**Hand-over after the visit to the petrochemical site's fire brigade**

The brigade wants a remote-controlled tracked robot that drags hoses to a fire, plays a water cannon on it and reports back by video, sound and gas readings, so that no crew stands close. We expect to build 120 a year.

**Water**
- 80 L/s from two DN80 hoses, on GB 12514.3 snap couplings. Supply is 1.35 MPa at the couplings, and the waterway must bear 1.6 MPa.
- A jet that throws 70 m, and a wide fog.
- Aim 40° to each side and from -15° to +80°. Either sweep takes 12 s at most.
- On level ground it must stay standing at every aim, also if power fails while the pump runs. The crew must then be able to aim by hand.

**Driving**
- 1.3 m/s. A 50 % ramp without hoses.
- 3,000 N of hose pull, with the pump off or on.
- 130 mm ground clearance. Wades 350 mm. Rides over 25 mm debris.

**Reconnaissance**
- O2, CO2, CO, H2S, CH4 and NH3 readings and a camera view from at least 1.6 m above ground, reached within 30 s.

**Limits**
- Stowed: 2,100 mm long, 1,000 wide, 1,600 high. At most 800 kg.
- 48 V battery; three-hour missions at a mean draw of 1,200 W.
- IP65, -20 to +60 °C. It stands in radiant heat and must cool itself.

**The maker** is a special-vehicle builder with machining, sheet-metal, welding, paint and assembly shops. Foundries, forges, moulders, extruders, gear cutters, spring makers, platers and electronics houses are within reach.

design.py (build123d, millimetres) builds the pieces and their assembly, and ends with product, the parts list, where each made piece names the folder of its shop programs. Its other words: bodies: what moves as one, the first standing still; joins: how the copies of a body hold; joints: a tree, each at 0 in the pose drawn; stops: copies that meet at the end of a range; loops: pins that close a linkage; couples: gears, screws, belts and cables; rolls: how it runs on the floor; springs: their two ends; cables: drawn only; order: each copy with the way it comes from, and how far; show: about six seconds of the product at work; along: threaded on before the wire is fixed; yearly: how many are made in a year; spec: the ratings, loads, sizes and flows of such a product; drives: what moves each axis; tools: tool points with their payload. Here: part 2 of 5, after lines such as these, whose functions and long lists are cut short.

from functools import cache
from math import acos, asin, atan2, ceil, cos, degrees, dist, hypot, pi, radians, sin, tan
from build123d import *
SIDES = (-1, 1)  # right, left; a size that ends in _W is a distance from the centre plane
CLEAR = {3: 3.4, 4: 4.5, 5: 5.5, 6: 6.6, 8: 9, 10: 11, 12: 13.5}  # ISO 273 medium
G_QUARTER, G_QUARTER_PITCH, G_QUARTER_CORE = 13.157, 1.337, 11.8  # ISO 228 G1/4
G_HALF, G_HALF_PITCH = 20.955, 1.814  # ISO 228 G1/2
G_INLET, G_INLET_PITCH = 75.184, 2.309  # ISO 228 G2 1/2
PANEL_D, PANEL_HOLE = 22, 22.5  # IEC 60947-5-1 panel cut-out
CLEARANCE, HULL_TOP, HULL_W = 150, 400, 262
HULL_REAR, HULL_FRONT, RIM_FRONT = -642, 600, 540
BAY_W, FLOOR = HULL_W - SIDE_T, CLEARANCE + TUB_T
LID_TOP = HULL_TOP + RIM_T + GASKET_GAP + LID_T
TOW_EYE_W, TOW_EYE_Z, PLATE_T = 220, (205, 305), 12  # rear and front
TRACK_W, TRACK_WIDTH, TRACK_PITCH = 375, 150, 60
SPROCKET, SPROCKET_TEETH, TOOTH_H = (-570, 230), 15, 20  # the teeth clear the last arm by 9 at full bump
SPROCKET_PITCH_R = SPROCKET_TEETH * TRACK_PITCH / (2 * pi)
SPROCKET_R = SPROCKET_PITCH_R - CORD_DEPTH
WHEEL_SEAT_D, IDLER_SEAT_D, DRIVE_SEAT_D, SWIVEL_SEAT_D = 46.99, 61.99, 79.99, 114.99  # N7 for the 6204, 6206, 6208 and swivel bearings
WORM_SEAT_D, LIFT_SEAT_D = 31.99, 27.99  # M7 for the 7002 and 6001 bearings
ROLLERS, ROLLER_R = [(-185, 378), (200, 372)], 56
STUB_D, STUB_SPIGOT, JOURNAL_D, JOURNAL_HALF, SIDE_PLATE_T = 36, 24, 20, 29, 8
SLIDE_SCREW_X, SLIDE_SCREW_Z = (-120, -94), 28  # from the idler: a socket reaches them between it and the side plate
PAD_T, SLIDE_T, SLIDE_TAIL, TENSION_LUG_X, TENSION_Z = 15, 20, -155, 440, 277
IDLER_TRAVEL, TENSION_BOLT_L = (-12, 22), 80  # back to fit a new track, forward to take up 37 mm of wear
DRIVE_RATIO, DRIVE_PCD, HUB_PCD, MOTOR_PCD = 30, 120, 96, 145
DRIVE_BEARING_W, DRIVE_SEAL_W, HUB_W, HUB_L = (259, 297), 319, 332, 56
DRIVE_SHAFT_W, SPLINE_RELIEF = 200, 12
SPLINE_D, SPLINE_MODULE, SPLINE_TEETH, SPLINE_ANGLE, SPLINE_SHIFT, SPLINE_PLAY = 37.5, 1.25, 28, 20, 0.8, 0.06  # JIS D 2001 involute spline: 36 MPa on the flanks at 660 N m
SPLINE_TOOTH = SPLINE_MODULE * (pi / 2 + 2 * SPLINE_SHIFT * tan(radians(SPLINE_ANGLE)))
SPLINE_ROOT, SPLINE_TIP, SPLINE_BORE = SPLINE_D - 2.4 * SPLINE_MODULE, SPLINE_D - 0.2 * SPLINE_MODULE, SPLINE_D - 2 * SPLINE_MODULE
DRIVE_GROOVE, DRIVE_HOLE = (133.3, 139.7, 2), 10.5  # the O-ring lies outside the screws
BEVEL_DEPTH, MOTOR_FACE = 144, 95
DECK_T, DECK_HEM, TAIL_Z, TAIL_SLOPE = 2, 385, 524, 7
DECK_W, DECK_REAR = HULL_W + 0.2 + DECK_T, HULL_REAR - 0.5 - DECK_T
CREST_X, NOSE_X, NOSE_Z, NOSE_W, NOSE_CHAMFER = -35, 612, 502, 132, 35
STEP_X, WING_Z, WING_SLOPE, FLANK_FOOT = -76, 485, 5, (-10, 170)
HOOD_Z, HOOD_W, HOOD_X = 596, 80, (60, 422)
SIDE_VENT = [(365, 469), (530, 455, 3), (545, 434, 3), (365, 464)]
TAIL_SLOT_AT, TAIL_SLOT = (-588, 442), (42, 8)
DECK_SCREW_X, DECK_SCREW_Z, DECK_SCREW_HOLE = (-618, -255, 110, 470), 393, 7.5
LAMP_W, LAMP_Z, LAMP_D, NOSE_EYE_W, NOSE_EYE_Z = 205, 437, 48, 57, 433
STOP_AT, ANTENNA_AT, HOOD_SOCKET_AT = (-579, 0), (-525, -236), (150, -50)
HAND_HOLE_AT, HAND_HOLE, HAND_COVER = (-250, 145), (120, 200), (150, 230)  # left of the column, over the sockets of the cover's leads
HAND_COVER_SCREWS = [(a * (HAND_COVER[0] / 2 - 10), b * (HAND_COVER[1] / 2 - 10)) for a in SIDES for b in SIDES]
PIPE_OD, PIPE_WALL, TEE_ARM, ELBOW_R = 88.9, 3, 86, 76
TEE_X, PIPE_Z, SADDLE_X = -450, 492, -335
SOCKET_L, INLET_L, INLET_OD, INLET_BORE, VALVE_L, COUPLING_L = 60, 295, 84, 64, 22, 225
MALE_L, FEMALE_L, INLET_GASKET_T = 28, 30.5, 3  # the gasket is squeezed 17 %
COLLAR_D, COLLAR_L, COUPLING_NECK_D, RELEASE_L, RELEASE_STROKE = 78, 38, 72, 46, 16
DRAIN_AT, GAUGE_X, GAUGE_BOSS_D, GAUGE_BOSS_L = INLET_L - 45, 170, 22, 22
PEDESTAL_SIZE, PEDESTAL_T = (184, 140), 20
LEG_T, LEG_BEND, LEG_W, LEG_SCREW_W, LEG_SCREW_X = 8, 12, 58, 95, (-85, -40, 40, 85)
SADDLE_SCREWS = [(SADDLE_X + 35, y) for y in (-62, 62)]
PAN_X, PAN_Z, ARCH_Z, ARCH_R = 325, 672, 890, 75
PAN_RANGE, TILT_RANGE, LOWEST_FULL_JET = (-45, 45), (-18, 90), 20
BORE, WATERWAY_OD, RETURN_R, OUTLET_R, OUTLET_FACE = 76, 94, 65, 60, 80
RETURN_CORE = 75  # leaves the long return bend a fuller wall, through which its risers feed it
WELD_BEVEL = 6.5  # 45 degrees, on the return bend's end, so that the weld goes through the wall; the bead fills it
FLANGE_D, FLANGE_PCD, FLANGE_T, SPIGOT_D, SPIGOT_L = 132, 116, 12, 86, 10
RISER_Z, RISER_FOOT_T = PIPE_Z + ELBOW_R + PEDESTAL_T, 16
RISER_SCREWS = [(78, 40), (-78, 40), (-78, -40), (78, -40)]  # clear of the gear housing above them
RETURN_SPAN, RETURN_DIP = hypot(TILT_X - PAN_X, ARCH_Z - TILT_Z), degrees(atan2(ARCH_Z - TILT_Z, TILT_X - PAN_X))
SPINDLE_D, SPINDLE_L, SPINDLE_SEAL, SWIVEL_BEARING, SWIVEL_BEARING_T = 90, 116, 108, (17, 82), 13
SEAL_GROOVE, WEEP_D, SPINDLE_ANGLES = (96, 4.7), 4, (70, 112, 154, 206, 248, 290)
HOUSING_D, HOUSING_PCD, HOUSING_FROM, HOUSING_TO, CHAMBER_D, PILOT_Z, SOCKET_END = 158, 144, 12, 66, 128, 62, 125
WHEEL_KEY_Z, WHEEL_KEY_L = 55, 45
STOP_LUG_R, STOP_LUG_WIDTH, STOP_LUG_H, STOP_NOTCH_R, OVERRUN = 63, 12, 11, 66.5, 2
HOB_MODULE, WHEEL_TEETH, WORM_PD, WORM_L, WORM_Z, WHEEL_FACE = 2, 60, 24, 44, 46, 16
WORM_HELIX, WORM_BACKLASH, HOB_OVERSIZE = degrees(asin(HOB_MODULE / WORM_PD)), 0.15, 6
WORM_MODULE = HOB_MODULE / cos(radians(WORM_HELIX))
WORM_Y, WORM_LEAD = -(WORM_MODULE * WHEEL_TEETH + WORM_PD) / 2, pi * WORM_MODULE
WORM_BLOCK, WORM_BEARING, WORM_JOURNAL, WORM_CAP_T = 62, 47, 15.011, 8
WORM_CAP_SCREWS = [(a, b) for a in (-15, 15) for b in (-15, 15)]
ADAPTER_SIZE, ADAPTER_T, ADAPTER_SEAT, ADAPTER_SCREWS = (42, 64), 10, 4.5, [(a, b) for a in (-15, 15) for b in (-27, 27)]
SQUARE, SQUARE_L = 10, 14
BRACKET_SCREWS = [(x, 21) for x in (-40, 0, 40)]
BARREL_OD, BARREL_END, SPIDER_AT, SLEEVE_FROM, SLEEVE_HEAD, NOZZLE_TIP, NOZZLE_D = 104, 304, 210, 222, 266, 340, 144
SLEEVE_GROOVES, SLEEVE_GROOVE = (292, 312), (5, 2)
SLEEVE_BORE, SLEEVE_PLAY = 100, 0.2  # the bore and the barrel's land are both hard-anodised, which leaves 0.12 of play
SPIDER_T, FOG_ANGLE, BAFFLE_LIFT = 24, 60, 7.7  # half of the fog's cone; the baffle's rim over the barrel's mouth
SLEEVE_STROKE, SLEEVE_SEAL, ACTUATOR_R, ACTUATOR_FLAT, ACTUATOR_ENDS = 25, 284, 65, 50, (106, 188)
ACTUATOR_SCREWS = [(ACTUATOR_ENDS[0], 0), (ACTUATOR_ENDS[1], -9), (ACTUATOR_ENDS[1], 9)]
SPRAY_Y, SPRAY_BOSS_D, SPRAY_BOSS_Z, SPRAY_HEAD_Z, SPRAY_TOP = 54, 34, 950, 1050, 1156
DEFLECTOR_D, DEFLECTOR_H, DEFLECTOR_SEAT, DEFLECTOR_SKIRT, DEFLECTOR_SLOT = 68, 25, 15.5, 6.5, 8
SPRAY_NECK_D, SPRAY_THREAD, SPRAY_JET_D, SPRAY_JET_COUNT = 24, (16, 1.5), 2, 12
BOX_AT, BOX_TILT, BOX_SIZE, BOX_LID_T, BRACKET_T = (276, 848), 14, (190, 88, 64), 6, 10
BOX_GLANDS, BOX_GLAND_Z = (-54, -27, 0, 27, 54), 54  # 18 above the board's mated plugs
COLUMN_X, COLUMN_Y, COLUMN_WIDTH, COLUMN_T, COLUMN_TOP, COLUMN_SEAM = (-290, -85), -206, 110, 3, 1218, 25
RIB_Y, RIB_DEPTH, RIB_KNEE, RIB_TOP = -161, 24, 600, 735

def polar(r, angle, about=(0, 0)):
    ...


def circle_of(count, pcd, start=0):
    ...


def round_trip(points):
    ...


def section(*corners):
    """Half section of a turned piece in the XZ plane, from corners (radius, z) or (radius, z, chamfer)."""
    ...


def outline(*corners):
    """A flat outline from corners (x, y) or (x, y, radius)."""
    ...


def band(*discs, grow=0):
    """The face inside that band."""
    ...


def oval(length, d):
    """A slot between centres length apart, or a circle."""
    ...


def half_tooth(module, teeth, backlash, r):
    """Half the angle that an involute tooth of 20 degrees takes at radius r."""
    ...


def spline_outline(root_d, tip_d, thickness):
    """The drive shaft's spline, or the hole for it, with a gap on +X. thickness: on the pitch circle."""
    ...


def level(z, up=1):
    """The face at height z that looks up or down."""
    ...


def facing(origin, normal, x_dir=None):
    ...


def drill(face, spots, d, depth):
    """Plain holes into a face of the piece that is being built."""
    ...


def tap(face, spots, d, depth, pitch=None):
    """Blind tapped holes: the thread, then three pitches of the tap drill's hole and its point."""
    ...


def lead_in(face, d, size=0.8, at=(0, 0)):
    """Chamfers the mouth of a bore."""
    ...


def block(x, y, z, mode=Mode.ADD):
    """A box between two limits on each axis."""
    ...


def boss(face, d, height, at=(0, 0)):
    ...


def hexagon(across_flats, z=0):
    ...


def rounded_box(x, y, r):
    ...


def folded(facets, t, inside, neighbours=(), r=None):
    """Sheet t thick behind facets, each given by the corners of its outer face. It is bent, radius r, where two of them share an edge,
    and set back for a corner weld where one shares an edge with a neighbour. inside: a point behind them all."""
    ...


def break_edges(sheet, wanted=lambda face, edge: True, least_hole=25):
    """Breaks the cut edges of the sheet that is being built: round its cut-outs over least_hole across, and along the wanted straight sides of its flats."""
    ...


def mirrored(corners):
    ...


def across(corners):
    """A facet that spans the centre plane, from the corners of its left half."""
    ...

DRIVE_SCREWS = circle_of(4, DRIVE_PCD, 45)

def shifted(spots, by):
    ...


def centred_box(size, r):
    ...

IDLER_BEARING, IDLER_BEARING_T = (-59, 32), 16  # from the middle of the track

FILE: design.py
def make_idler_spacer():
    length = IDLER_BEARING[1] - IDLER_BEARING[0] - IDLER_BEARING_T
    with BuildPart() as spacer:
        revolve(section((15.5, 0, 0.5), (18.5, 0, 0.5), (18.5, length, 0.5), (15.5, length, 0.5)), Axis.Z)
    return spacer.part


def make_idler_slide():
    with BuildPart() as slide:
        with BuildSketch():
            add(outline((SLIDE_TAIL, -48, 5), (-20, -48, 40), (36, -30, 24), (36, 30, 24), (-20, 48, 40), (SLIDE_TAIL, 48, 5)))
            Circle(20, mode=Mode.SUBTRACT)
            with Locations(*[((sum(SLIDE_SCREW_X) - sum(IDLER_TRAVEL)) / 2, way * SLIDE_SCREW_Z) for way in SIDES]):
                SlotCenterToCenter(SLIDE_SCREW_X[1] - SLIDE_SCREW_X[0] + IDLER_TRAVEL[1] - IDLER_TRAVEL[0], CLEAR[12], mode=Mode.SUBTRACT)
        extrude(amount=SLIDE_T)
    return slide.part


# ---------------------------------------------------------------- track drive; z is the distance from the centre plane

HUB_SCREWS = circle_of(8, HUB_PCD, 22.5)
SPROCKET_W = TRACK_W - PLATE_T / 2


def make_drive_housing():
    seat, end = DRIVE_BEARING_W[1] + 18, DRIVE_SEAL_W + 9
    with BuildPart() as housing:
        revolve(section((DRIVE_SEAT_D / 2, BAY_W + 0.5, 0.8), (45, BAY_W + 0.5, 0.8), (45, HULL_W), (72, HULL_W), (72, HULL_W + 12, 1), (50, HULL_W + 12), (50, end, 2), (31, end, 0.8), (31, DRIVE_SEAL_W),
                        (28, DRIVE_SEAL_W), (28, seat + 2), (36, seat + 2), (36, seat), (DRIVE_SEAT_D / 2, seat)), Axis.Z)
        add(Pos(0, 0, HULL_W) * ring(*DRIVE_GROOVE), mode=Mode.SUBTRACT)
        drill(level(HULL_W + 12), DRIVE_SCREWS, DRIVE_HOLE, 12)
    return housing.part


def key_outline(length, width):
    return oval(length - width, width)


def key_seat(r, z):
    """A face r from the axis on the +x side, with its own x along the axis."""
    return facing((r, 0, z), (1, 0, 0), (0, 0, 1))


SPLINES = [(DRIVE_SHAFT_W, DRIVE_BEARING_W[0] - 1 - SPLINE_RELIEF), (HUB_W + SPLINE_RELIEF, HUB_W + HUB_L - 1)]


def spline_hole():
    return spline_outline(SPLINE_BORE, SPLINE_D, SPLINE_TOOTH)


def drive_shaft_blank(tip_d=SPLINE_TIP):
    """Half section as turned: behind each spline is a neck for the hob to run out."""
    tip, lead, neck, (inner, outer), ((start, a), (b, end)) = tip_d / 2, 1 + (tip_d - SPLINE_TIP) / 2, SPLINE_ROOT / 2 - 0.25, DRIVE_BEARING_W, SPLINES
    return section((0, start), (tip, start, lead), (tip, a), (neck, a), (neck, inner - 1, 1), (20, inner - 1, 0.8), (20, inner + 18), (24, inner + 18), (24, outer), (20, outer),
                   (20, HUB_W, 0.3), (neck, HUB_W, 0.4), (neck, b), (tip, b), (tip, end, lead), (0, end))


def make_drive_shaft():
    gaps = Face(Wire.make_circle(SPLINE_D), [spline_outline(SPLINE_ROOT, SPLINE_D, SPLINE_TOOTH - SPLINE_PLAY).outer_wire()])
    with BuildPart() as shaft:
        revolve(drive_shaft_blank(), Axis.Z)
        for start, end in SPLINES:
            extrude(Pos(0, 0, start) * gaps, end - start, dir=(0, 0, 1), mode=Mode.SUBTRACT)
        tap(level(SPLINES[1][1]), [(0, 0)], 12, 26)
    return shaft.part


def make_sprocket_hub():
    r, end = SPLINE_BORE / 2, HUB_W + HUB_L
    with BuildPart() as hub:
        revolve(section((r, HUB_W, 0.5), (32, HUB_W, 1), (32, SPROCKET_W - 14), (60, SPROCKET_W - 14, 1), (60, SPROCKET_W), (29.9, SPROCKET_W), (29.9, end, 1), (r, end, 0.5)), Axis.Z)
        extrude(Pos(0, 0, HUB_W) * spline_hole(), HUB_L, mode=Mode.SUBTRACT)
        drill(level(SPROCKET_W), HUB_SCREWS, 10, 14)
    return hub.part


def make_sprocket():
    root, tip = SPROCKET_R - 0.2, SPROCKET_R + TOOTH_H
    with BuildPart() as sprocket:
        with BuildSketch():
            Circle(root)
            with PolarLocations(0, SPROCKET_TEETH, 180):
                add(outline((root - 4, -16), (SPROCKET_PITCH_R, -13, 20), (tip, -6, 4), (tip, 6, 4), (SPROCKET_PITCH_R, 13, 20), (root - 4, 16)))
            with PolarLocations(98, 6, 30):
                Circle(19, mode=Mode.SUBTRACT)
        extrude(amount=PLATE_T)
        drill(level(PLATE_T), [(0, 0)], 60, PLATE_T)
        drill(level(PLATE_T), HUB_SCREWS, CLEAR[10], PLATE_T)
    return sprocket.part


REDUCER_INPUT = facing((MOTOR_FACE, 0, BAY_W - BEVEL_DEPTH), (1, 0, 0), (0, 0, 1))
MOTOR_SCREWS = circle_of(4, MOTOR_PCD, 45)


def make_reducer_case():
    with BuildPart() as case:
        extrude(Pos(0, 0, BAY_W - 18) * rounded_box((-60, 60), (-60, 60), 12), 18)
        boss(level(BAY_W - 84), 116, 66)
        extrude(Pos(0, 0, BAY_W - BEVEL_DEPTH) * rounded_box((-60, 60), (-60, 60), 12), 60, both=True)
        boss(level(BAY_W), 79.95, DRIVE_BEARING_W[0] - BAY_W - 0.3)
        boss(REDUCER_INPUT.offset(-40), 104, 25)
        extrude(REDUCER_INPUT * rounded_box((-65, 65), (-65, 65), 10), -15)
        drill(level(BAY_W + 5), [(0, 0)], 50.4, BEVEL_DEPTH - 5)
        drill(level(BAY_W - BEVEL_DEPTH + 26.7), [(0, 0)], 60.4, 10.4)
        drill(REDUCER_INPUT.offset(-59.8), [(0, 0)], 40.4, 10.4)
        drill(level(BAY_W + 5), [(0, 0)], 70, 3)
        drill(REDUCER_INPUT, [(0, 0)], 32.4, MOTOR_FACE + 18)
        drill(REDUCER_INPUT, [(0, 0)], 110, 5)
        drill(level(BAY_W), DRIVE_SCREWS, 10, 18)
        drill(REDUCER_INPUT, MOTOR_SCREWS, 8, 15)
    return case.part


def make_reducer_output():
    with BuildPart() as output:
        boss(level(BAY_W - BEVEL_DEPTH + 16.5), 60, 10)
        boss(level(BAY_W - BEVEL_DEPTH + 17), 50, BEVEL_DEPTH - 16)
        extrude(Pos(0, 0, BAY_W + 1) * spline_hole(), -58, mode=Mode.SUBTRACT)
    return output.part


def make_reducer_input():
    with BuildPart() as shaft:
        boss(level(-MOTOR_FACE - 16), 32, MOTOR_FACE + 10)
        boss(level(-70), 40, 10)
        drill(level(0), [(0, 0)], 22, 54.2)
        block((0, 13.6), (-3, 3), (-54, 0), Mode.SUBTRACT)
    return shaft.part


def make_drive_motor():
    """130 frame: flange, stator, brake and encoder cover; z runs back from the flange."""
    with BuildPart() as motor:
        extrude(rounded_box((-65, 65), (-65, 65), 10), 12)
        revolve(section((11.2, -4), (54.97, -4, 0.5), (54.97, 12), (63, 12), (63, 185, 3), (58, 185), (58, 232, 2), (45, 232), (45, 265, 6), (0, 265), (0, 224.2), (11.2, 224.2)), Axis.Z)
        block((55, 90), (-28, 28), (110, 180))
        drill(level(12), [(0, 0)], 22.4, 16)
        drill(level(12), MOTOR_SCREWS, CLEAR[8], 12)
    return motor.part


def make_drive_motor_shaft():
    with BuildPart() as shaft:
        boss(level(-54), 22, 278)
        block((0, 13.5), (-3, 3), (-52, -12))
    return shaft.part


# ---------------------------------------------------------------- deck cover

def tail_z(x):
    return TAIL_Z + (x - DECK_REAR) * tan(radians(TAIL_SLOPE))


def ridge_z(x):
    return NOSE_Z + (tail_z(CREST_X) - NOSE_Z) * (NOSE_X - x) / (NOSE_X - CREST_X)


def wing_z(x, y):
    return WING_Z + (NOSE_X - x) * tan(radians(WING_SLOPE)) + (NOSE_Z - WING_Z) * (DECK_W - y) / (DECK_W - NOSE_W)


def on_tail(x, y):
    return facing((x, y, tail_z(x)), (-sin(radians(TAIL_SLOPE)), 0, cos(radians(TAIL_SLOPE))), (0, 1, 0))


def on_nose(x, y, z):
    return facing((x, y, z), (1, 0, 0), (0, 1, 0))


def deck_facets():
    """The cover's outer faces; those of one side are the left ones."""
    heel, tail = (DECK_REAR, DECK_W, DECK_HEM), (DECK_REAR, DECK_W, TAIL_Z)
    step, crest = (STEP_X, DECK_W, tail_z(STEP_X)), (CREST_X, NOSE_W, tail_z(CREST_X))
    nose, tip, toe = (NOSE_X, NOSE_W, NOSE_Z), (NOSE_X, DECK_W, WING_Z), (NOSE_X, DECK_W, DECK_HEM)
    foot = (*FLANK_FOOT, wing_z(*FLANK_FOOT))
    normal, edge = (Vector(crest) - Vector(step)).cross(Vector(foot) - Vector(step)), Vector(0, DECK_W, wing_z(0, DECK_W)) - Vector(tip)
    root = tuple(Vector(tip) + edge * (normal.dot(Vector(step) - Vector(tip)) / normal.dot(edge)))
    return {"rear": across([heel, tail]), "tail": across([tail, step, crest]), "ridge": across([crest, nose]),
            "nose": across([nose, (NOSE_X, NOSE_W, DECK_HEM + NOSE_CHAMFER), (NOSE_X, NOSE_W - NOSE_CHAMFER, DECK_HEM)]),
            "side": [heel, tail, step, root, tip, toe], "wing": [root, foot, nose, tip], "step": [step, crest, foot, root], "flank": [crest, nose, foot]}


def deck_sheet(*names):
    facets = deck_facets()
    others = [f for name, f in facets.items() if name not in names] + [mirrored(facets[name]) for name in ("side", "wing", "step", "flank")]
    return folded([facets[name] for name in names], DECK_T, (0, 0, DECK_HEM + 15), others)


INLET_W = TEE_ARM + ELBOW_R


def make_deck_top(dressed=True):
    inlet_z = PIPE_Z - (TEE_X - DECK_REAR) * tan(radians(TAIL_SLOPE))
    ridge = facing((PAN_X, 0, ridge_z(PAN_X)), (ridge_z(0) - ridge_z(1), 0, 1), (0, 1, 0))
    with BuildPart() as top:
        add(deck_sheet("rear", "tail", "ridge", "nose"))
        block((DECK_REAR, HULL_REAR), (-DECK_W, DECK_W), (DECK_HEM, HULL_TOP + 2), Mode.SUBTRACT)  # clears the rear hatch
        drill(facing((DECK_REAR, 0, inlet_z), (-1, 0, 0), (0, 1, 0)), [(side * INLET_W, 0) for side in SIDES], INLET_OD + 4, DECK_T)
        extrude(on_tail(COLUMN_X[0] - 2, COLUMN_Y) * rounded_box((-80, COLUMN_WIDTH / 2 + 1.5), (COLUMN_X[0] - COLUMN_X[1] - 5.5, 0), 3), -DECK_T, mode=Mode.SUBTRACT)
        extrude(on_tail(COLUMN_X[1], RIB_Y) * rounded_box((-3, 3), (-RIB_DEPTH - 3, 0), 2), -DECK_T, mode=Mode.SUBTRACT)
        extrude(ridge * rounded_box((-HOOD_W + 4, HOOD_W - 4), (-105, 215), 10), -DECK_T, mode=Mode.SUBTRACT)
        for spot in (STOP_AT, ANTENNA_AT):
            drill(on_tail(*spot), [(0, 0)], PANEL_HOLE, DECK_T)
        extrude(on_tail(*HAND_HOLE_AT) * centred_box(HAND_HOLE, 25), -DECK_T, mode=Mode.SUBTRACT)
        drill(on_tail(*HAND_HOLE_AT), HAND_COVER_SCREWS, CLEAR[5], DECK_T)
        drill(on_nose(NOSE_X, 0, NOSE_EYE_Z), [(side * NOSE_EYE_W, 0) for side in SIDES], PANEL_HOLE, DECK_T)
        drill(on_nose(NOSE_X, 0, NOSE_EYE_Z), [(x, y) for x in (-18, -6, 6, 18) for y in (-12, 0, 12)], 7, DECK_T)  # drains and vents the nose
        if dressed:
            break_edges(top, least_hole=6)
    return top.part


def make_hand_cover():
    with BuildPart() as cover:
        extrude(centred_box(HAND_COVER, 10), DECK_T)
        drill(level(DECK_T), HAND_COVER_SCREWS, CLEAR[5], DECK_T)
    return cover.part


def make_left_deck_side(dressed=True):
    wall = facing((0, DECK_W, 0), (0, 1, 0), (1, 0, 0))
    with BuildPart() as side:
        add(deck_sheet("side", "wing"))
        drill(wall, [(x, -DECK_SCREW_Z) for x in DECK_SCREW_X], DECK_SCREW_HOLE, DECK_T)
        extrude(wall * outline(*[(x, -z, *r) for x, z, *r in SIDE_VENT]), -DECK_T, mode=Mode.SUBTRACT)
        extrude(wall * (Pos(TAIL_SLOT_AT[0], -TAIL_SLOT_AT[1]) * Rot(0, 0, 90) * oval(*TAIL_SLOT)), -DECK_T, mode=Mode.SUBTRACT)
        drill(wall, [(x, -z) for x, z in ROLLERS], STUB_D + 16, DECK_T)
        if dressed:
            break_edges(side)
    return side.part


def make_right_deck_side(dressed=True):
    with BuildPart() as side:
        add(make_left_deck_side(dressed))
        mirror(about=Plane.XZ, mode=Mode.REPLACE)
    return side.part


def make_left_deck_flank(dressed=True):
    with BuildPart() as flank:
        add(deck_sheet("step", "flank"))
        if dressed:
            break_edges(flank)
    return flank.part


def make_right_deck_flank(dressed=True):
    with BuildPart() as flank:
        add(make_left_deck_flank(dressed))
        mirror(about=Plane.XZ, mode=Mode.REPLACE)
    return flank.part


def make_lamp_panel():
    """Laps behind the nose, under the wing; x is the distance from the centre plane."""
    wall, under = DECK_W - DECK_T, DECK_T + 0.1
    with BuildPart() as panel:
        extrude(outline((NOSE_W - NOSE_CHAMFER - 10, DECK_HEM), (wall, DECK_HEM), (wall, wing_z(NOSE_X, wall) - under - 3), (wall - 4, wing_z(NOSE_X, wall - 4) - under),
                        (NOSE_W + 1, wing_z(NOSE_X, NOSE_W + 1) - under), (NOSE_W + 1, NOSE_Z - 8), (NOSE_W - NOSE_CHAMFER - 10, NOSE_Z - 8)), DECK_T / 2, both=True)
        drill(level(DECK_T / 2), [(LAMP_W, LAMP_Z)], LAMP_D + 0.5, DECK_T)
    return panel.part


def riser_foot(grow=0):
    ears = [(x, y, 11) for x, y in RISER_SCREWS]
    return band(ears[0], (0, 0, FLANGE_D / 2), *ears[1:3], (0, 0, FLANGE_D / 2), ears[3], grow=grow)


def make_deck_hood(dressed=True):
    """Raised cover over the monitor's pedestal; its skirts lean 30 degrees at the sides and 45 at the ends."""
    def foot(x, way):
        rise = (HOOD_Z - ridge_z(x) - 1.7) / (1 - way * (ridge_z(0) - ridge_z(1)))
        return x + way * rise, HOOD_W + rise * tan(radians(30)), HOOD_Z - rise
    def relieved(a, b, by):
        return [tuple(Vector(p) + (Vector(q) - Vector(p)).normalized() * by) for p, q in ((a, b), (b, a))]
    crowns = round_trip(across([(x, HOOD_W, HOOD_Z) for x in HOOD_X]))
    hems = round_trip(across([foot(x, way) for x, way in zip(HOOD_X, SIDES)]))
    skirts = [[*relieved(*crown, 5), *relieved(*hem, 1.6)[::-1]] for crown, hem in zip(crowns, hems)]
    with BuildPart() as hood:
        add(folded([[corner for skirt in skirts for corner in skirt[:2]], *skirts], DECK_T, (PAN_X, 0, DECK_HEM)))
        extrude(Pos(PAN_X, 0, HOOD_Z) * riser_foot(2), -DECK_T, mode=Mode.SUBTRACT)
        drill(level(HOOD_Z), [HOOD_SOCKET_AT], 16.5, DECK_T)
        if dressed:
            break_edges(hood, lambda face, edge: face.normal_at().Z > 0)
    return hood.part


# ---------------------------------------------------------------- manifold

def make_weld_tee():
    with BuildPart() as tee:
        boss(Plane.XZ.offset(-TEE_ARM), PIPE_OD, 2 * TEE_ARM)
        boss(Plane.YZ, PIPE_OD - 0.2, TEE_ARM)
        drill(Plane.XZ.offset(TEE_ARM), [(0, 0)], PIPE_OD - 2 * PIPE_WALL, 2 * TEE_ARM)
        drill(Plane.YZ.offset(TEE_ARM), [(0, 0)], PIPE_OD - 2 * PIPE_WALL - 0.2, TEE_ARM)
    return tee.part


def make_weld_elbow():
    """Starts at the origin along +z and turns to +x."""
    with BuildPart() as elbow:
        with BuildSketch():
            Circle(PIPE_OD / 2)
            Circle(PIPE_OD / 2 - PIPE_WALL, mode=Mode.SUBTRACT)
        revolve(axis=Axis((ELBOW_R, 0, 0), (0, 1, 0)), revolution_arc=90)
    return elbow.part


MAIN_PIPE_L = PAN_X - ELBOW_R - TEE_X - TEE_ARM
GAUGE_SEAT = facing((PIPE_OD / 2 - PIPE_WALL + GAUGE_BOSS_L, 0, GAUGE_X - TEE_X - TEE_ARM), (1, 0, 0), (0, 0, 1))
DRAIN_SEAT = facing((INLET_OD / 2, 0, DRAIN_AT), (1, 0, 0), (0, 0, 1))


def make_main_pipe():
    with BuildPart() as pipe:
        with BuildSketch():
            Circle(PIPE_OD / 2)
            Circle(PIPE_OD / 2 - PIPE_WALL, mode=Mode.SUBTRACT)
        extrude(amount=MAIN_PIPE_L)
        drill(GAUGE_SEAT, [(0, 0)], GAUGE_BOSS_D, GAUGE_BOSS_L + 10)
    return pipe.part


def make_gauge_socket():
    """z = 0 is its outer face."""
    with BuildPart() as socket:
        boss(level(-GAUGE_BOSS_L - 2), GAUGE_BOSS_D - 0.1, GAUGE_BOSS_L + 2)
        drill(level(0), [(0, 0)], G_QUARTER, 15)
        drill(level(0), [(0, 0)], 8, GAUGE_BOSS_L + 2)
    return socket.part


def make_pressure_transmitter():
    with BuildPart() as transmitter:
        revolve(section((0, -12), (G_QUARTER / 2, -12, 1), (G_QUARTER / 2, 0), (10.5, 0), (10.5, 44, 1), (7, 44), (7, 62, 1), (0, 62)), Axis.Z)
        extrude(hexagon(22), 9)
    return transmitter.part


def make_drain_valve():
    """A spring opens it below 0.3 bar, when the pump stops. One on each inlet empties the pipes up to the monitor's arch, and one under the outlet elbow the rest. It is drawn shut."""
    with BuildPart() as valve:
        revolve(section((0, -9), (G_QUARTER / 2, -9, 1), (G_QUARTER / 2, 0), (7.5, 0), (7.5, 20, 1), (0, 20)), Axis.Z)
        extrude(hexagon(17), 8)
        drill(level(20), [(0, 0)], 7, 10)
    return valve.part


def make_inlet_socket():
    with BuildPart() as socket:
        revolve(section((PIPE_OD / 2 - PIPE_WALL, 0), (PIPE_OD / 2, 0, 1), (PIPE_OD / 2, SOCKET_L, 1), *female_inlet_thread(SOCKET_L), (INLET_BORE / 2, 24)), Axis.Z)
    return socket.part


def male_inlet_thread():
    """G2 1/2 spigot from z = 0 down, with a relief at its shoulder."""
    r = G_INLET / 2
    return [(INLET_BORE / 2, -MALE_L, 0.5), (r, -MALE_L, 1.5), (r, -5), (r - 1.8, -5), (r - 1.8, 0)]


def female_inlet_thread(end):
    """G2 1/2 socket, with a recess that keeps its flat gasket."""
    r = G_INLET / 2
    return [(r, end, 1), (r, end - 25), (r + 0.3, end - 25), (r + 0.3, end - FEMALE_L), (INLET_BORE / 2, end - FEMALE_L)]


def make_inlet_pipe():
    """Its spigot's thread is timed so that the drain, at the lowest point of the manifold, comes to lie underneath."""
    with BuildPart() as pipe:
        revolve(section(*male_inlet_thread(), (INLET_OD / 2, 0), (INLET_OD / 2, INLET_L, 1), *female_inlet_thread(INLET_L)), Axis.Z)
        drill(DRAIN_SEAT, [(0, 0)], G_QUARTER, INLET_OD / 2)
    return pipe.part


def make_check_valve():
    with BuildPart() as valve:
        revolve(section(*male_inlet_thread(), (47, 0, 2), (47, VALVE_L, 2), *[(r, VALVE_L - z, *rest) for r, z, *rest in male_inlet_thread()[::-1]]), Axis.Z)
    return valve.part


RELEASE_AT = COUPLING_L - COLLAR_L - RELEASE_STROKE - RELEASE_L

def make_hose_coupling():
    """Male half of a DN80 snap coupling to GB 12514.3: the hose's pawls catch behind the end collar."""
    end, r, neck = COUPLING_L, COLLAR_D / 2, COUPLING_NECK_D / 2
    with BuildPart() as coupling:
        revolve(section(*[(r, -z, *rest) for r, z, *rest in female_inlet_thread(0)[::-1]], (INLET_OD / 2, 0, 1), (INLET_OD / 2, 60, 2), (r, 60), (r, RELEASE_AT), (neck, RELEASE_AT),
                        (neck, end - COLLAR_L), (r, end - COLLAR_L), (r, end, 2.5), (INLET_BORE / 2, end, 1)), Axis.Z)
        for side in SIDES:  # flats for a spanner
            block((-20, 20), (side * 40, side * INLET_OD), (34, 56), Mode.SUBTRACT)
    return coupling.part


def make_release_ring():
    """Pushed toward the hose by its flange, it lifts the pawls over the collar."""
    r, bore = COLLAR_D / 2, COUPLING_NECK_D / 2 + 0.15
    with BuildPart() as part:
        revolve(section((bore, 0), (r + 6, 0, 1), (r + 6, 6, 1), (r, 6), (r, RELEASE_L, 1.5), (bore, RELEASE_L)), Axis.Z)
    return part.part


def make_pedestal_plate():
    """The seat of the riser's O-ring is bored after the elbow and the legs are welded on."""
    top = level(PEDESTAL_T)
    with BuildPart() as plate:
        extrude(centred_box(PEDESTAL_SIZE, 8), PEDESTAL_T)
        drill(top, [(0, 0)], BORE, PEDESTAL_T)
        drill(top, [(0, 0)], SPIGOT_D, SPIGOT_L + 0.3)
        lead_in(top, SPIGOT_D)
        drill(top, RISER_SCREWS, 10, PEDESTAL_T)
    return plate.part


def make_pedestal_leg():
    height, half, toe = RISER_Z - PEDESTAL_T - LID_TOP, max(LEG_SCREW_X) + 16, LEG_SCREW_W + 16
    with BuildPart() as leg:
        add(folded([[(-half, LEG_W, 0), (half, LEG_W, 0), (half, toe, 0), (-half, toe, 0)],
                    [(-half, LEG_W, 0), (half, LEG_W, 0), (half, LEG_W, 45), (PEDESTAL_SIZE[0] / 2 - 8, LEG_W, height), (8 - PEDESTAL_SIZE[0] / 2, LEG_W, height), (-half, LEG_W, 45)]], LEG_T, (0, toe, 50), r=LEG_BEND))
        drill(level(LEG_T), [(x, LEG_SCREW_W) for x in LEG_SCREW_X], CLEAR[8], LEG_T)
    return leg.part


def make_pipe_saddle():
    (x, y), centre = SADDLE_SCREWS[1], PIPE_Z - LID_TOP
    half, toe = y + 16, x - SADDLE_X + 16
    with BuildPart() as saddle:
        add(folded([across([(0, half, 0), (toe, half, 0)]), across([(0, half, 0), (0, half, 40), (0, 56, centre - 8)])], LEG_T, (toe, 0, 50), r=LEG_BEND))
        drill(Plane.YZ.offset(LEG_T), [(0, centre)], PIPE_OD + 0.1, LEG_T)
        drill(level(LEG_T), shifted(SADDLE_SCREWS, (-SADDLE_X, 0)), CLEAR[8], LEG_T)
    return saddle.part


# ---------------------------------------------------------------- monitor

SPINDLE_DOWEL, *SPINDLE_SCREWS = [polar(FLANGE_PCD / 2, angle) for angle in (0, *SPINDLE_ANGLES)]
HOUSING_SCREWS = circle_of(7, HOUSING_PCD, -90)[1:]
BARREL_SCREWS = circle_of(6, FLANGE_PCD, 30)
WORM_ENDS = [facing((way * WORM_BLOCK, WORM_Y, WORM_Z), (way, 0, 0), (0, 1, 0)) for way in SIDES]
HOUSING_FLAT = facing((0, WORM_Y - 22, 0), (0, -1, 0), (1, 0, 0))
SPIGOT_SEAL, WHEEL_BORE, PILOT_D, SWIVEL_LEAD_D = -5.5, SPINDLE_D + 0.08, CHAMBER_D - 0.08, SWIVEL_SEAT_D + 0.4
WHEEL_FROM, SWIVEL_CLIP = (z + SWIVEL_BEARING_T for z in SWIVEL_BEARING)


def sealed_spigot(z):
    """A spigot from z down, with the groove for an O-ring 82 x 2.5."""
    r, groove = SPIGOT_D / 2 - 0.03, z + SPIGOT_SEAL
    return [(BORE / 2, z - SPIGOT_L), (r, z - SPIGOT_L, 0.8), (r, groove - 1.6), (41, groove - 1.6), (41, groove + 1.6), (r, groove + 1.6), (r, z)]


def riser_blank():
    """Half section as turned; the foot is then milled to its outline."""
    height, r, foot = PAN_Z - RISER_Z, FLANGE_D / 2, hypot(*RISER_SCREWS[0]) + 11.5
    return section(*sealed_spigot(0), (foot, 0), (foot, RISER_FOOT_T), (45, RISER_FOOT_T), (45, height - FLANGE_T), (r, height - FLANGE_T, 1), (r, height, 0.5), (SPIGOT_D / 2, height, 0.8),
                   (SPIGOT_D / 2, height - SPIGOT_L - 0.3), (BORE / 2, height - SPIGOT_L - 0.3))


def make_riser():
    height = PAN_Z - RISER_Z
    with BuildPart() as riser:
        revolve(riser_blank(), Axis.Z)
        extrude(Face(Wire.make_circle(FLANGE_D), [riser_foot().outer_wire()]), RISER_FOOT_T, dir=(0, 0, 1), mode=Mode.SUBTRACT)
        drill(level(RISER_FOOT_T), RISER_SCREWS, CLEAR[10], RISER_FOOT_T)
        drill(level(RISER_FOOT_T), SPINDLE_SCREWS, 11.5, RISER_FOOT_T)  # the spindle's screws go up through these on the driver
        drill(level(height), SPINDLE_SCREWS, CLEAR[6], FLANGE_T)
        drill(level(height), [SPINDLE_DOWEL], 6.1, FLANGE_T)
    return riser.part


def make_spindle():
    """The swivel's O-ring runs on its plain end."""
    r, clip = SPINDLE_D / 2, SWIVEL_CLIP
    with BuildPart() as spindle:
        revolve(section(*sealed_spigot(0), (FLANGE_D / 2, 0, 0.5), (FLANGE_D / 2, 10, 0.5), (48.5, 10), (48.5, SWIVEL_BEARING[0]), (r, SWIVEL_BEARING[0]),
                        (r, clip), (43.25, clip), (43.25, clip + 3.15), (r, clip + 3.15),  # DIN 471, 90 x 3
                        (r, SPINDLE_L - 3), (r - 1.1, SPINDLE_L), (BORE / 2, SPINDLE_L, 1)), Axis.Z)
        extrude(key_seat(r - 3, WHEEL_KEY_Z) * key_outline(WHEEL_KEY_L, 8), 4, mode=Mode.SUBTRACT)  # DIN 6885-3, 8 x 5 x 45
        drill(level(10), [*SPINDLE_SCREWS, SPINDLE_DOWEL], 6, 10)
    return spindle.part


def make_gear_housing():
    with BuildPart() as housing:
        with BuildSketch(level(HOUSING_FROM)) as shape:
            Circle(HOUSING_D / 2)
            add(outline((-WORM_BLOCK, WORM_Y - 22, 2), (WORM_BLOCK, WORM_Y - 22, 2), (WORM_BLOCK, -30), (HOUSING_D / 2 - 20, 0), (20 - HOUSING_D / 2, 0), (-WORM_BLOCK, -30)))
            fillet([v for v in shape.vertices() if -60 < v.Y < -40], 9)
        extrude(amount=HOUSING_TO - HOUSING_FROM)
        drill(level(HOUSING_TO), [(0, 0)], CHAMBER_D, HOUSING_TO - WHEEL_FROM)
        lead_in(level(HOUSING_TO), CHAMBER_D)
        drill(level(HOUSING_TO), [(0, 0)], SWIVEL_SEAT_D, HOUSING_TO - SWIVEL_BEARING[0])
        drill(level(HOUSING_TO), [(0, 0)], 108, HOUSING_TO)
        drill(level(HOUSING_TO), HOUSING_SCREWS, CLEAR[6], HOUSING_TO)
        drill(WORM_ENDS[1], [(0, 0)], WORM_SEAT_D, 2 * WORM_BLOCK)
        for end in WORM_ENDS:
            lead_in(end, WORM_SEAT_D, 0.5)
            tap(end, WORM_CAP_SCREWS, 4, 12)
        tap(HOUSING_FLAT, BRACKET_SCREWS, 6, 13)
    return housing.part


def wheel_keyway(z0, z1):
    block((0, SPINDLE_D / 2 + 2.2), (-4, 4), (z0, z1), Mode.SUBTRACT)


def make_worm_wheel():
    """Its rim is throated round the worm, so the flanks touch along lines: 255 MPa at 90 N m."""
    root, throat = (WORM_MODULE * (WHEEL_TEETH / 2 + depth) for depth in (-1.25, 1))
    flanks = [[polar(r, way * (180 / WHEEL_TEETH - half_tooth(WORM_MODULE, WHEEL_TEETH, WORM_BACKLASH, r))) for r in (root, (root + throat) / 2, throat + 0.5)] for way in SIDES]
    gap = Face(Wire([*[Edge.make_three_point_arc(*flank) for flank in flanks], *[Edge.make_line(flanks[0][k], flanks[1][k]) for k in (0, 2)]]))
    hob_axis = Axis((HOB_OVERSIZE - WORM_Y, 0, 0), (0, 1, 0))
    gash = Pos(0, 0, WORM_Z) * Rot(-WORM_HELIX, 0, 0) * Solid.revolve(gap.rotate(hob_axis, -70), 140, hob_axis)
    with BuildPart() as wheel:
        boss(level(WORM_Z - WHEEL_FACE / 2), 2 * throat + HOB_MODULE, WHEEL_FACE)
        add(Pos(0, 0, WORM_Z) * Solid.make_torus(-WORM_Y, -WORM_Y - throat), mode=Mode.SUBTRACT)
        add([Rot(0, 0, 360 * (k + 0.5) / WHEEL_TEETH) * gash for k in range(WHEEL_TEETH)], mode=Mode.SUBTRACT)
        boss(level(WHEEL_FROM), 97, PILOT_Z - WHEEL_FROM)
        drill(level(PILOT_Z), [(0, 0)], WHEEL_BORE, PILOT_Z)
        lead_in(level(WHEEL_FROM, -1), WHEEL_BORE, 0.5)
        wheel_keyway(WHEEL_FROM, PILOT_Z)
    return wheel.part


def make_stop_collar():
    """Keyed between the worm wheel and the second bearing; its lug sweeps a notch in the casting."""
    end, half = SWIVEL_BEARING[1], STOP_LUG_WIDTH / 2
    with BuildPart() as collar:
        boss(level(PILOT_Z), 106, end - PILOT_Z - 2)
        extrude(Pos(0, 0, PILOT_Z) * rounded_box((SPINDLE_D / 2, STOP_LUG_R), (-half, half), 1.5), STOP_LUG_H)
        fillet([e for e in collar.edges().filter_by(Axis.Z) if abs(abs(e.center().Y) - half) < 0.01 and e.center().X < 54], 3.2)
        boss(level(PILOT_Z), 97, end - PILOT_Z)
        drill(level(end), [(0, 0)], WHEEL_BORE, end)
        lead_in(level(PILOT_Z, -1), WHEEL_BORE, 0.5)
        wheel_keyway(PILOT_Z, end)
    return collar.part


WORM_TIP, WORM_ROOT = WORM_PD / 2 + HOB_MODULE, WORM_PD / 2 - 1.25 * HOB_MODULE
WORM_SLOT_END, WORM_SQUARE = WORM_BLOCK + 10, (WORM_BLOCK + 10, WORM_BLOCK + 10 + SQUARE_L)


def worm_gap(r):
    return WORM_LEAD / 2 + 2 * (r - WORM_PD / 2) * tan(radians(20))


def make_worm():
    """Right-handed, single start: a slot for the motor's tang at +z, a square for the handwheel, tapped for its thumb screw, at -z."""
    neck, half, journal = WORM_ROOT - 0.25, WORM_L / 2, WORM_JOURNAL / 2
    groove = section(*[(r, way * worm_gap(r) / 2) for r, way in ((WORM_ROOT, -1), (WORM_TIP + 0.3, -1), (WORM_TIP + 0.3, 1), (WORM_ROOT, 1))])
    turn = Solid.sweep(groove, Wire([Edge.make_helix(WORM_LEAD, WORM_LEAD, WORM_PD / 2)]), is_frenet=True)
    with BuildPart() as worm:
        revolve(section((0, -WORM_SQUARE[1]), (6.5, -WORM_SQUARE[1], 0.8), (6.5, -WORM_BLOCK + 4), (journal, -WORM_BLOCK + 4, 0.5), (journal, -WORM_BEARING), (neck, -WORM_BEARING), (neck, -half), (WORM_TIP, -half),
                        (WORM_TIP, half), (neck, half), (neck, WORM_BEARING), (journal, WORM_BEARING), (journal, WORM_SLOT_END, 0.8), (0, WORM_SLOT_END)), Axis.Z)
        for k in range(-4, 4):
            add(Pos(0, 0, k * WORM_LEAD) * turn, mode=Mode.SUBTRACT, clean=False)
        block((-8, 8), (-2.5, 2.5), (WORM_SLOT_END - 9, WORM_SLOT_END), Mode.SUBTRACT)
        extrude(Pos(0, 0, -WORM_SQUARE[1]) * Face(Wire.make_rect(20, 20), [Wire.make_rect(SQUARE, SQUARE)]), SQUARE_L, dir=(0, 0, 1), mode=Mode.SUBTRACT)
        tap(level(-WORM_SQUARE[1], -1), [(0, 0)], 5, 11)
    return worm.part


def bearing_spigot(t):
    """Under a flange t thick: holds the outer ring of a worm's bearing."""
    boss(level(-5.9), 31.95, 5.9)
    drill(level(t), [(0, 0)], 16, t + 6)
    drill(level(-5.9, -1), [(0, 0)], 27, 3)
    drill(level(t), WORM_CAP_SCREWS, CLEAR[4], t)


def make_worm_cap():
    with BuildPart() as cap:
        extrude(centred_box((39, 39), 4), WORM_CAP_T)
        bearing_spigot(WORM_CAP_T)
        drill(level(WORM_CAP_T), [(0, 0)], 22, 6)
        lead_in(level(WORM_CAP_T), 22, 0.5)
    return cap.part


def make_motor_adapter():
    """Brings the motor's screws out from under its body."""
    with BuildPart() as adapter:
        extrude(centred_box(ADAPTER_SIZE, 4), ADAPTER_T)
        bearing_spigot(ADAPTER_T)
        drill(level(ADAPTER_T), [(0, 0)], 22, 3.5)
        lead_in(level(ADAPTER_T), 22, 0.5)
        drill(level(ADAPTER_T), WORM_CAP_SCREWS, 8, ADAPTER_SEAT)
        drill(level(ADAPTER_T), ADAPTER_SCREWS, 4, ADAPTER_T)
    return adapter.part


def make_monitor_motor():
    with BuildPart() as motor:
        extrude(centred_box(ADAPTER_SIZE, 4), WORM_CAP_T)
        revolve(section((8, -3), (10.97, -3, 0.4), (10.97, 1), (16, 1), (16, 30), (26, 30, 1), (26, 56), (25, 56), (25, 58), (26, 58), (26, 102, 3), (0, 102), (0, 40), (8, 40)), Axis.Z)
        drill(level(WORM_CAP_T), [(0, 0)], 16, WORM_CAP_T)
        drill(level(WORM_CAP_T), ADAPTER_SCREWS, CLEAR[4], WORM_CAP_T)
    return motor.part


def make_monitor_motor_shaft():
    with BuildPart() as shaft:
        boss(level(10.5), 15.6, 39)
        block((-6.5, 6.5), (-2.42, 2.42), (2, 11))
    return shaft.part


def swivel_socket():
    """The end of a casting that carries a swivel's second bearing and its seal: its outside, and the bores that are machined in it."""
    back, bore, (groove, width) = HOUSING_TO + FLANGE_T, SPINDLE_D / 2 + 0.1, SEAL_GROOVE
    outside = section((0, PILOT_Z), (PILOT_D / 2, PILOT_Z), (PILOT_D / 2, HOUSING_TO), (HOUSING_D / 2, HOUSING_TO), (HOUSING_D / 2, back), (68, back + 2.5),
                      (65, back + 7), (64, SWIVEL_CLIP + 6), (WATERWAY_OD / 2, SOCKET_END), (0, SOCKET_END))
    bores = section((0, PILOT_Z), (SWIVEL_LEAD_D / 2, PILOT_Z), (SWIVEL_LEAD_D / 2, SWIVEL_BEARING[1]), (SWIVEL_SEAT_D / 2, SWIVEL_BEARING[1]), (SWIVEL_SEAT_D / 2, SWIVEL_CLIP),
                    (54, SWIVEL_CLIP), (54, SWIVEL_CLIP + 6), (bore, SWIVEL_CLIP + 6, 1),
                    (bore, SPINDLE_SEAL - width / 2), (groove / 2, SPINDLE_SEAL - width / 2), (groove / 2, SPINDLE_SEAL + width / 2), (bore, SPINDLE_SEAL + width / 2),
                    (bore, SPINDLE_L + 1), (BORE / 2, SPINDLE_L + 1), (BORE / 2, SOCKET_END), (0, SOCKET_END))
    return [Solid.revolve(s, 360, Axis.Z) for s in (outside, bores)]


PAN_STOPS = PAN_RANGE[0] - OVERRUN, PAN_RANGE[1] + OVERRUN
TILT_STOPS = TILT_RANGE[0] - OVERRUN, TILT_RANGE[1] + OVERRUN


def stop_notch(start, end):
    """The room in which the collar's lug goes from one angle to the other."""
    half_lug = lambda r: degrees(asin(STOP_LUG_WIDTH / 2 / r))
    arcs = [[polar(r, angle) for angle in (start - half_lug(r), (start + end) / 2, end + half_lug(r))] for r in (50, STOP_NOTCH_R)]
    notch = Face(Wire([*[Edge.make_three_point_arc(*arc) for arc in arcs], *[Edge.make_line(arcs[0][k], arcs[1][k]) for k in (0, 2)]]))
    return Pos(0, 0, PILOT_Z) * notch.fillet_2d(3.2, notch.vertices().sort_by_distance((0, 0, 0))[2:])


def pan_notch():
    return stop_notch(*PAN_STOPS)


def tilt_notch():
    return stop_notch(*[-RETURN_DIP - angle for angle in TILT_STOPS[::-1]])


def machine_socket(socket, notch, weep):
    """The stop notch, the housing's screws, and a weep hole at that angle, which shows a leak and keeps it from the bearings."""
    extrude(socket * notch, STOP_LUG_H + 1, dir=socket.z_dir, mode=Mode.SUBTRACT)
    drill(socket.offset(HOUSING_TO + FLANGE_T + 3), HOUSING_SCREWS, 6, FLANGE_T + 3)
    drill(Plane(socket.location * facing((*polar(66, weep), SWIVEL_CLIP + 3), (*polar(1, weep), 0)).location), [(0, 0)], WEEP_D, 14)


def waterway(path, d):
    return Solid.sweep(Face(Wire.make_circle(d / 2, Plane(path.position_at(0), z_dir=path.tangent_at(0)))), path)


def bend(centre, r, start, end):
    return Edge.make_three_point_arc(*(polar(r, start + (end - start) * f, centre) for f in (0, 0.5, 1)))


ARCH_SOCKET, RETURN_SOCKET = facing((0, 0, 0), (0, 1, 0), (0, 0, 1)), facing((0, 0, 0), (0, 1, 0), (1, 0, 0))
SPRAY_BOSS = facing((SPRAY_Y, SPRAY_BOSS_Z - PAN_Z, 0), (0, 1, 0), (1, 0, 0))
OUTLET_ENDS = facing((0, OUTLET_FACE, 0), (0, 1, 0), (1, 0, 0)), facing((OUTLET_FACE, 0, 0), (1, 0, 0), (0, 0, -1))
OUTLET_DRAIN = facing((-88, BORE / 2, 0), (-1, 0, 0), (0, 1, 0))  # underneath while the nozzle is raised
SEAT_D, SCREW_SEATS = 40, [polar(72, angle) for angle in SPINDLE_ANGLES]  # flats for the screws' heads


def arch_path():
    knee = ARCH_Z - PAN_Z - ARCH_R
    return Wire([Edge.make_line((0, SOCKET_END), (0, knee)), bend((ARCH_R, knee), ARCH_R, 180, 90)])


def return_path():
    near, far = (-RETURN_R, SOCKET_END), (RETURN_R - RETURN_SPAN, ARCH_R - OUTLET_FACE)
    turn = degrees(atan2(near[1] - far[1], near[0] - far[0])) + 90
    return Wire([bend(near, RETURN_R, 0, turn), Edge.make_line(polar(RETURN_R, turn, near), polar(RETURN_R, turn, far)), bend(far, RETURN_R, turn, 180)])


def outlet_path():
    back = OUTLET_FACE - FLANGE_T
    return Wire([Edge.make_line((0, back), (0, OUTLET_R)), bend((OUTLET_R, OUTLET_R), OUTLET_R, 180, 270), Edge.make_line((OUTLET_R, 0), (back, 0))])


def spray_boss(stock=0):
    return SPRAY_BOSS * Solid.revolve(section((0, 1.8 * stock), (SPRAY_BOSS_D / 2, 0.6 * stock), (20, -40), (0, -40)), 360, Axis.Z)


def drain_boss(stock=0):
    return OUTLET_DRAIN * Solid.revolve(section((0, 1.8 * stock), (12, stock), (17, -52), (0, -52)), 360, Axis.Z)


def make_riser_elbow():
    """Rises from the pan swivel along +y and turns to +x; the cooling spray branches off its crown."""
    outside, bores = swivel_socket()
    with BuildPart() as elbow:
        add([ARCH_SOCKET * outside, waterway(arch_path(), WATERWAY_OD), spray_boss()])
        add([ARCH_SOCKET * bores, waterway(arch_path(), BORE)], mode=Mode.SUBTRACT)
        machine_socket(ARCH_SOCKET, pan_notch(), 180)
        drill(SPRAY_BOSS, [(0, 0)], G_HALF, 40)
    return elbow.part


def make_return_bend():
    """Carries the water from the riser elbow round to the tilt swivel."""
    outside, bores = swivel_socket()
    root, run_out = WATERWAY_OD / 2 - WELD_BEVEL, 1.5 * WELD_BEVEL
    bevel = Solid.revolve(section((root, 0), (root + run_out, 0), (root + run_out, -run_out)), 360, Axis.Z)
    with BuildPart() as part:
        add([RETURN_SOCKET * outside, waterway(return_path(), WATERWAY_OD)])
        add([RETURN_SOCKET * bores, waterway(return_path(), RETURN_CORE)], mode=Mode.SUBTRACT)
        add(facing(return_path().position_at(1), (0, -1, 0), (1, 0, 0)) * bevel, mode=Mode.SUBTRACT)
        machine_socket(RETURN_SOCKET, tilt_notch(), 90 - RETURN_DIP)
    return part.part


def outlet_flange(stock=0):
    return Solid.revolve(section((0, stock), (BORE / 2, stock), (FLANGE_D / 2, stock * 0.25), (FLANGE_D / 2, -FLANGE_T + 0.5), (WATERWAY_OD / 2 + 3, -FLANGE_T - 2.5),
                                 (WATERWAY_OD / 2 - 2, -FLANGE_T - 6), (0, -FLANGE_T - 6)), 360, Axis.Z)


def make_outlet_elbow():
    """From the tilt spindle on +y to the barrel on +x. The boss on its back drains the dip between the arch and the raised nozzle."""
    with BuildPart() as elbow:
        add([waterway(outlet_path(), WATERWAY_OD), *[end * outlet_flange() for end in OUTLET_ENDS], drain_boss()])
        add(waterway(outlet_path(), BORE), mode=Mode.SUBTRACT)
        for end in OUTLET_ENDS:
            drill(end, [(0, 0)], BORE, FLANGE_T)
            drill(end, [(0, 0)], SPIGOT_D, SPIGOT_L + 0.3)
            lead_in(end, SPIGOT_D)
        drill(OUTLET_ENDS[0].offset(-FLANGE_T), SCREW_SEATS, SEAT_D, 4)
        drill(OUTLET_ENDS[0], SPINDLE_SCREWS, CLEAR[6], FLANGE_T)
        drill(OUTLET_ENDS[0], [SPINDLE_DOWEL], 6.1, FLANGE_T + 2)
        drill(OUTLET_ENDS[1], BARREL_SCREWS, 6, FLANGE_T + 2)
        drill(OUTLET_DRAIN, [(0, 0)], G_QUARTER, 14)
        drill(OUTLET_DRAIN, [(0, 0)], G_QUARTER_CORE, 60)
    return elbow.part


ACTUATOR_SEAT = key_seat(ACTUATOR_FLAT, 0)
FOG_RISE = 1 / tan(radians(FOG_ANGLE))  # along the nozzle for each mm outward


def make_barrel():
    """z is the distance from the tilt axis; the actuator sits on a flat on the +x side."""
    r, slide, back, clip = BARREL_OD / 2, (SLEEVE_BORE - SLEEVE_PLAY) / 2, OUTLET_FACE + FLANGE_T, SPIDER_AT + SPIDER_T
    with BuildPart() as barrel:
        revolve(section(*sealed_spigot(OUTLET_FACE), (FLANGE_D / 2, OUTLET_FACE, 0.5), (FLANGE_D / 2, back, 1), (r, back), (r, SLEEVE_FROM - SLEEVE_STROKE), (slide, SLEEVE_FROM - SLEEVE_STROKE),
                        (slide, SLEEVE_SEAL - 2.5), (47.2, SLEEVE_SEAL - 2.5), (47.2, SLEEVE_SEAL + 2.5), (slide, SLEEVE_SEAL + 2.5), (slide, BARREL_END, 1.5),
                        (45, BARREL_END), (40.5, BARREL_END - 4.5 * FOG_RISE), (40.5, clip + 2.65), (41.75, clip + 2.65), (41.75, clip),  # DIN 472, 80 x 2.5
                        (40, clip), (40, SPIDER_AT), (BORE / 2, SPIDER_AT)), Axis.Z)
        drill(level(back), BARREL_SCREWS, CLEAR[6], FLANGE_T)
        block((ACTUATOR_FLAT, r), (-20, 20), (back + 5, SLEEVE_FROM - SLEEVE_STROKE), Mode.SUBTRACT)
        tap(ACTUATOR_SEAT, ACTUATOR_SCREWS, 4, 7.5)
    return barrel.part


def make_pattern_sleeve():
    """Forward, it gathers the baffle's sheet into a jet; drawn back, it lets it go as a fog of 120 degrees, which halves the reaction."""
    r, (width, depth) = NOZZLE_D / 2, SLEEVE_GROOVE
    grooves = [corner for z in SLEEVE_GROOVES for corner in ((r, z, 0.5), (r - depth, z), (r - depth, z + width), (r, z + width, 0.5))]
    with BuildPart() as sleeve:
        revolve(section((SLEEVE_BORE / 2, SLEEVE_FROM, 1), (57, SLEEVE_FROM, 2), (57, SLEEVE_HEAD), (r, SLEEVE_HEAD, 2), *grooves,
                        (r, NOZZLE_TIP, 4), (66, NOZZLE_TIP), (SLEEVE_BORE / 2, NOZZLE_TIP - 16 * FOG_RISE)), Axis.Z)
        tap(level(SLEEVE_HEAD, -1), [(ACTUATOR_R, 0)], 6, 13)
    return sleeve.part


def make_spider():
    """Three vanes that straighten the stream and hold the baffle."""
    with BuildPart() as spider:
        revolve(section((0, 0), (40.025, 0, 0.8), (40.025, SPIDER_T), (0, SPIDER_T)), Axis.Z)
        with BuildSketch() as windows:
            Circle(37)
            Circle(9, mode=Mode.SUBTRACT)
            with PolarLocations(20, 3):
                Rectangle(40, 4, mode=Mode.SUBTRACT)
            fillet(windows.vertices(), 4.5)
        extrude(amount=SPIDER_T, mode=Mode.SUBTRACT)
        drill(level(SPIDER_T), [(0, 0)], 12, SPIDER_T)
    return spider.part


def make_baffle():
    """Leaves a ring of 2080 mm2 in the barrel's mouth: 80 L/s at 42 m/s, with 1.0 MPa at the monitor's foot and 1.35 at the couplings."""
    seat, head = SPIDER_AT + SPIDER_T, BARREL_END + BAFFLE_LIFT
    with BuildPart() as baffle:
        revolve(section((0, SPIDER_AT), (6, SPIDER_AT, 1.2), (6, seat - 3.15), (4.7, seat - 3.15), (4.7, seat), (9, seat), (9, head - 32 * FOG_RISE), (41, head), (41, head + 5, 1), (9, head + 10),
                        (9, NOZZLE_TIP + 10, 3), (0, NOZZLE_TIP + 10)), Axis.Z)
        drill(key_seat(9, NOZZLE_TIP + 3.5), [(0, 0)], 5, 18)  # for a tommy bar
    return baffle.part


def make_sleeve_actuator():
    start, end = ACTUATOR_ENDS
    with BuildPart() as case:
        block((ACTUATOR_FLAT, ACTUATOR_FLAT + 4), (-14, 14), (start - 7, end + 7))
        extrude(Pos(0, 0, start + 8) * outline((ACTUATOR_FLAT + 1, -17), (ACTUATOR_R + 13, -17, 10), (ACTUATOR_R + 13, 17, 10), (ACTUATOR_FLAT + 1, 17)), end - start - 16)
        drill(level(end), [(ACTUATOR_R, 0)], 10.2, 70)
        drill(ACTUATOR_SEAT.offset(4), ACTUATOR_SCREWS, CLEAR[4], 4)
    return case.part


def make_sleeve_actuator_rod():
    with BuildPart() as rod:
        boss(level(ACTUATOR_ENDS[1] - 44), 10, SLEEVE_HEAD - ACTUATOR_ENDS[1] + 44, (ACTUATOR_R, 0))
        boss(level(SLEEVE_HEAD), 6, 10, (ACTUATOR_R, 0))
    return rod.part


COIL_SEAT = facing((-19, 0, 36), (-1, 0, 0), (0, 0, 1))


def make_spray_valve():
    height = SPRAY_HEAD_Z - SPRAY_BOSS_Z
    with BuildPart() as valve:
        revolve(section((0, -12), (G_HALF / 2, -12, 1), (G_HALF / 2, 0), (13, 0), (13, height), (G_HALF / 2, height), (G_HALF / 2, height + 12, 1), (0, height + 12)), Axis.Z)
        extrude(hexagon(32, 6), 62)
        for d, length in ((22, 0), (14, 31), (10, 39)):
            boss(COIL_SEAT.offset(-19), d, 19 + length)
        drill(level(height + 12), [(0, 0)], 12, height + 24)
    return valve.part


def make_valve_coil():
    with BuildPart() as coil:
        extrude(COIL_SEAT * rounded_box((-26, 30), (-17, 17), 6), 32)
        drill(COIL_SEAT.offset(32), [(0, 0)], 14.1, 32)
    return coil.part


DEFLECTOR_Z = SPRAY_TOP - SPRAY_HEAD_Z - DEFLECTOR_H
SPRAY_JETS = [facing((*polar(SPRAY_NECK_D / 2, angle), DEFLECTOR_Z + 10), (*polar(1, angle), 0)) for angle in range(0, 360, 360 // SPRAY_JET_COUNT)]


def make_spray_head():
    """Twelve jets in its neck, 1.2 L/s in all, strike the cone inside the deflector."""
    top, seat, neck, r = SPRAY_TOP - SPRAY_HEAD_Z, DEFLECTOR_Z + DEFLECTOR_SEAT, SPRAY_NECK_D / 2, SPRAY_THREAD[0] / 2
    with BuildPart() as head:
        revolve(section((0, 0), (22, 0, 5), (22, 52), (20, 56), (20, DEFLECTOR_Z - 4), (neck, DEFLECTOR_Z + 2), (neck, seat), (r - 1.1, seat), (r - 1.1, seat + 3.15), (r, seat + 3.15), (r, top, 1), (0, top)), Axis.Z)
        tap(level(0, -1), [(0, 0)], G_HALF, 16, G_HALF_PITCH)
        drill(level(0, -1), [(0, 0)], 12, DEFLECTOR_Z + 12)
        for jet in SPRAY_JETS:
            drill(jet, [(0, 0)], SPRAY_JET_D, neck - 4)
    return head.part


def deflector_slots():
    return [Rot(0, 0, angle) * centred_box((DEFLECTOR_D + 20, DEFLECTOR_SLOT), 1) for angle in (0, 60, 120)]


def make_spray_deflector():
    """Its cone spreads the jets into a sheet. That leaves the slots 30 degrees downward, and wets the tail and the tracks about 1 m out;
    the skirt between them turns the rest 60 degrees down, onto the deck and the monitor."""
    r, bore = DEFLECTOR_D / 2, SPRAY_THREAD[0] / 2
    with BuildPart() as cap:
        revolve(section((bore, DEFLECTOR_SEAT), (SPRAY_NECK_D / 2 + 1, DEFLECTOR_SEAT), (r - 5, DEFLECTOR_SKIRT), (r - 1, 0), (r, 0), (r, DEFLECTOR_H, 2), (bore, DEFLECTOR_H)), Axis.Z)
        for slot in deflector_slots():
            extrude(slot, DEFLECTOR_SKIRT, mode=Mode.SUBTRACT)
    return cap.part


BOX_WALL = 12  # of the long sides, which take the lid's screws
BOX_LID_SCREWS = [(side * x, up * (BOX_SIZE[1] - BOX_WALL) / 2) for x in (BOX_SIZE[0] / 2 - 6, 40) for side in SIDES for up in SIDES]
BOX_BACK_SCREWS, BOX_FLOOR, BOX_SCREW_SEAT, BOARD_LIFT = [(-30, -20), (40, -20), (30, 20)], 9, 5, 8  # the screws' heads are sunk, 4 under the board's pins
BOX_UNDERSIDE = facing((0, -BOX_SIZE[1] / 2, BOX_GLAND_Z), (0, -1, 0), (1, 0, 0))


def box_outline():
    return centred_box(BOX_SIZE[:2], 6)


def box_room():
    return centred_box((BOX_SIZE[0] - 10, BOX_SIZE[1] - 2 * BOX_WALL), 10)
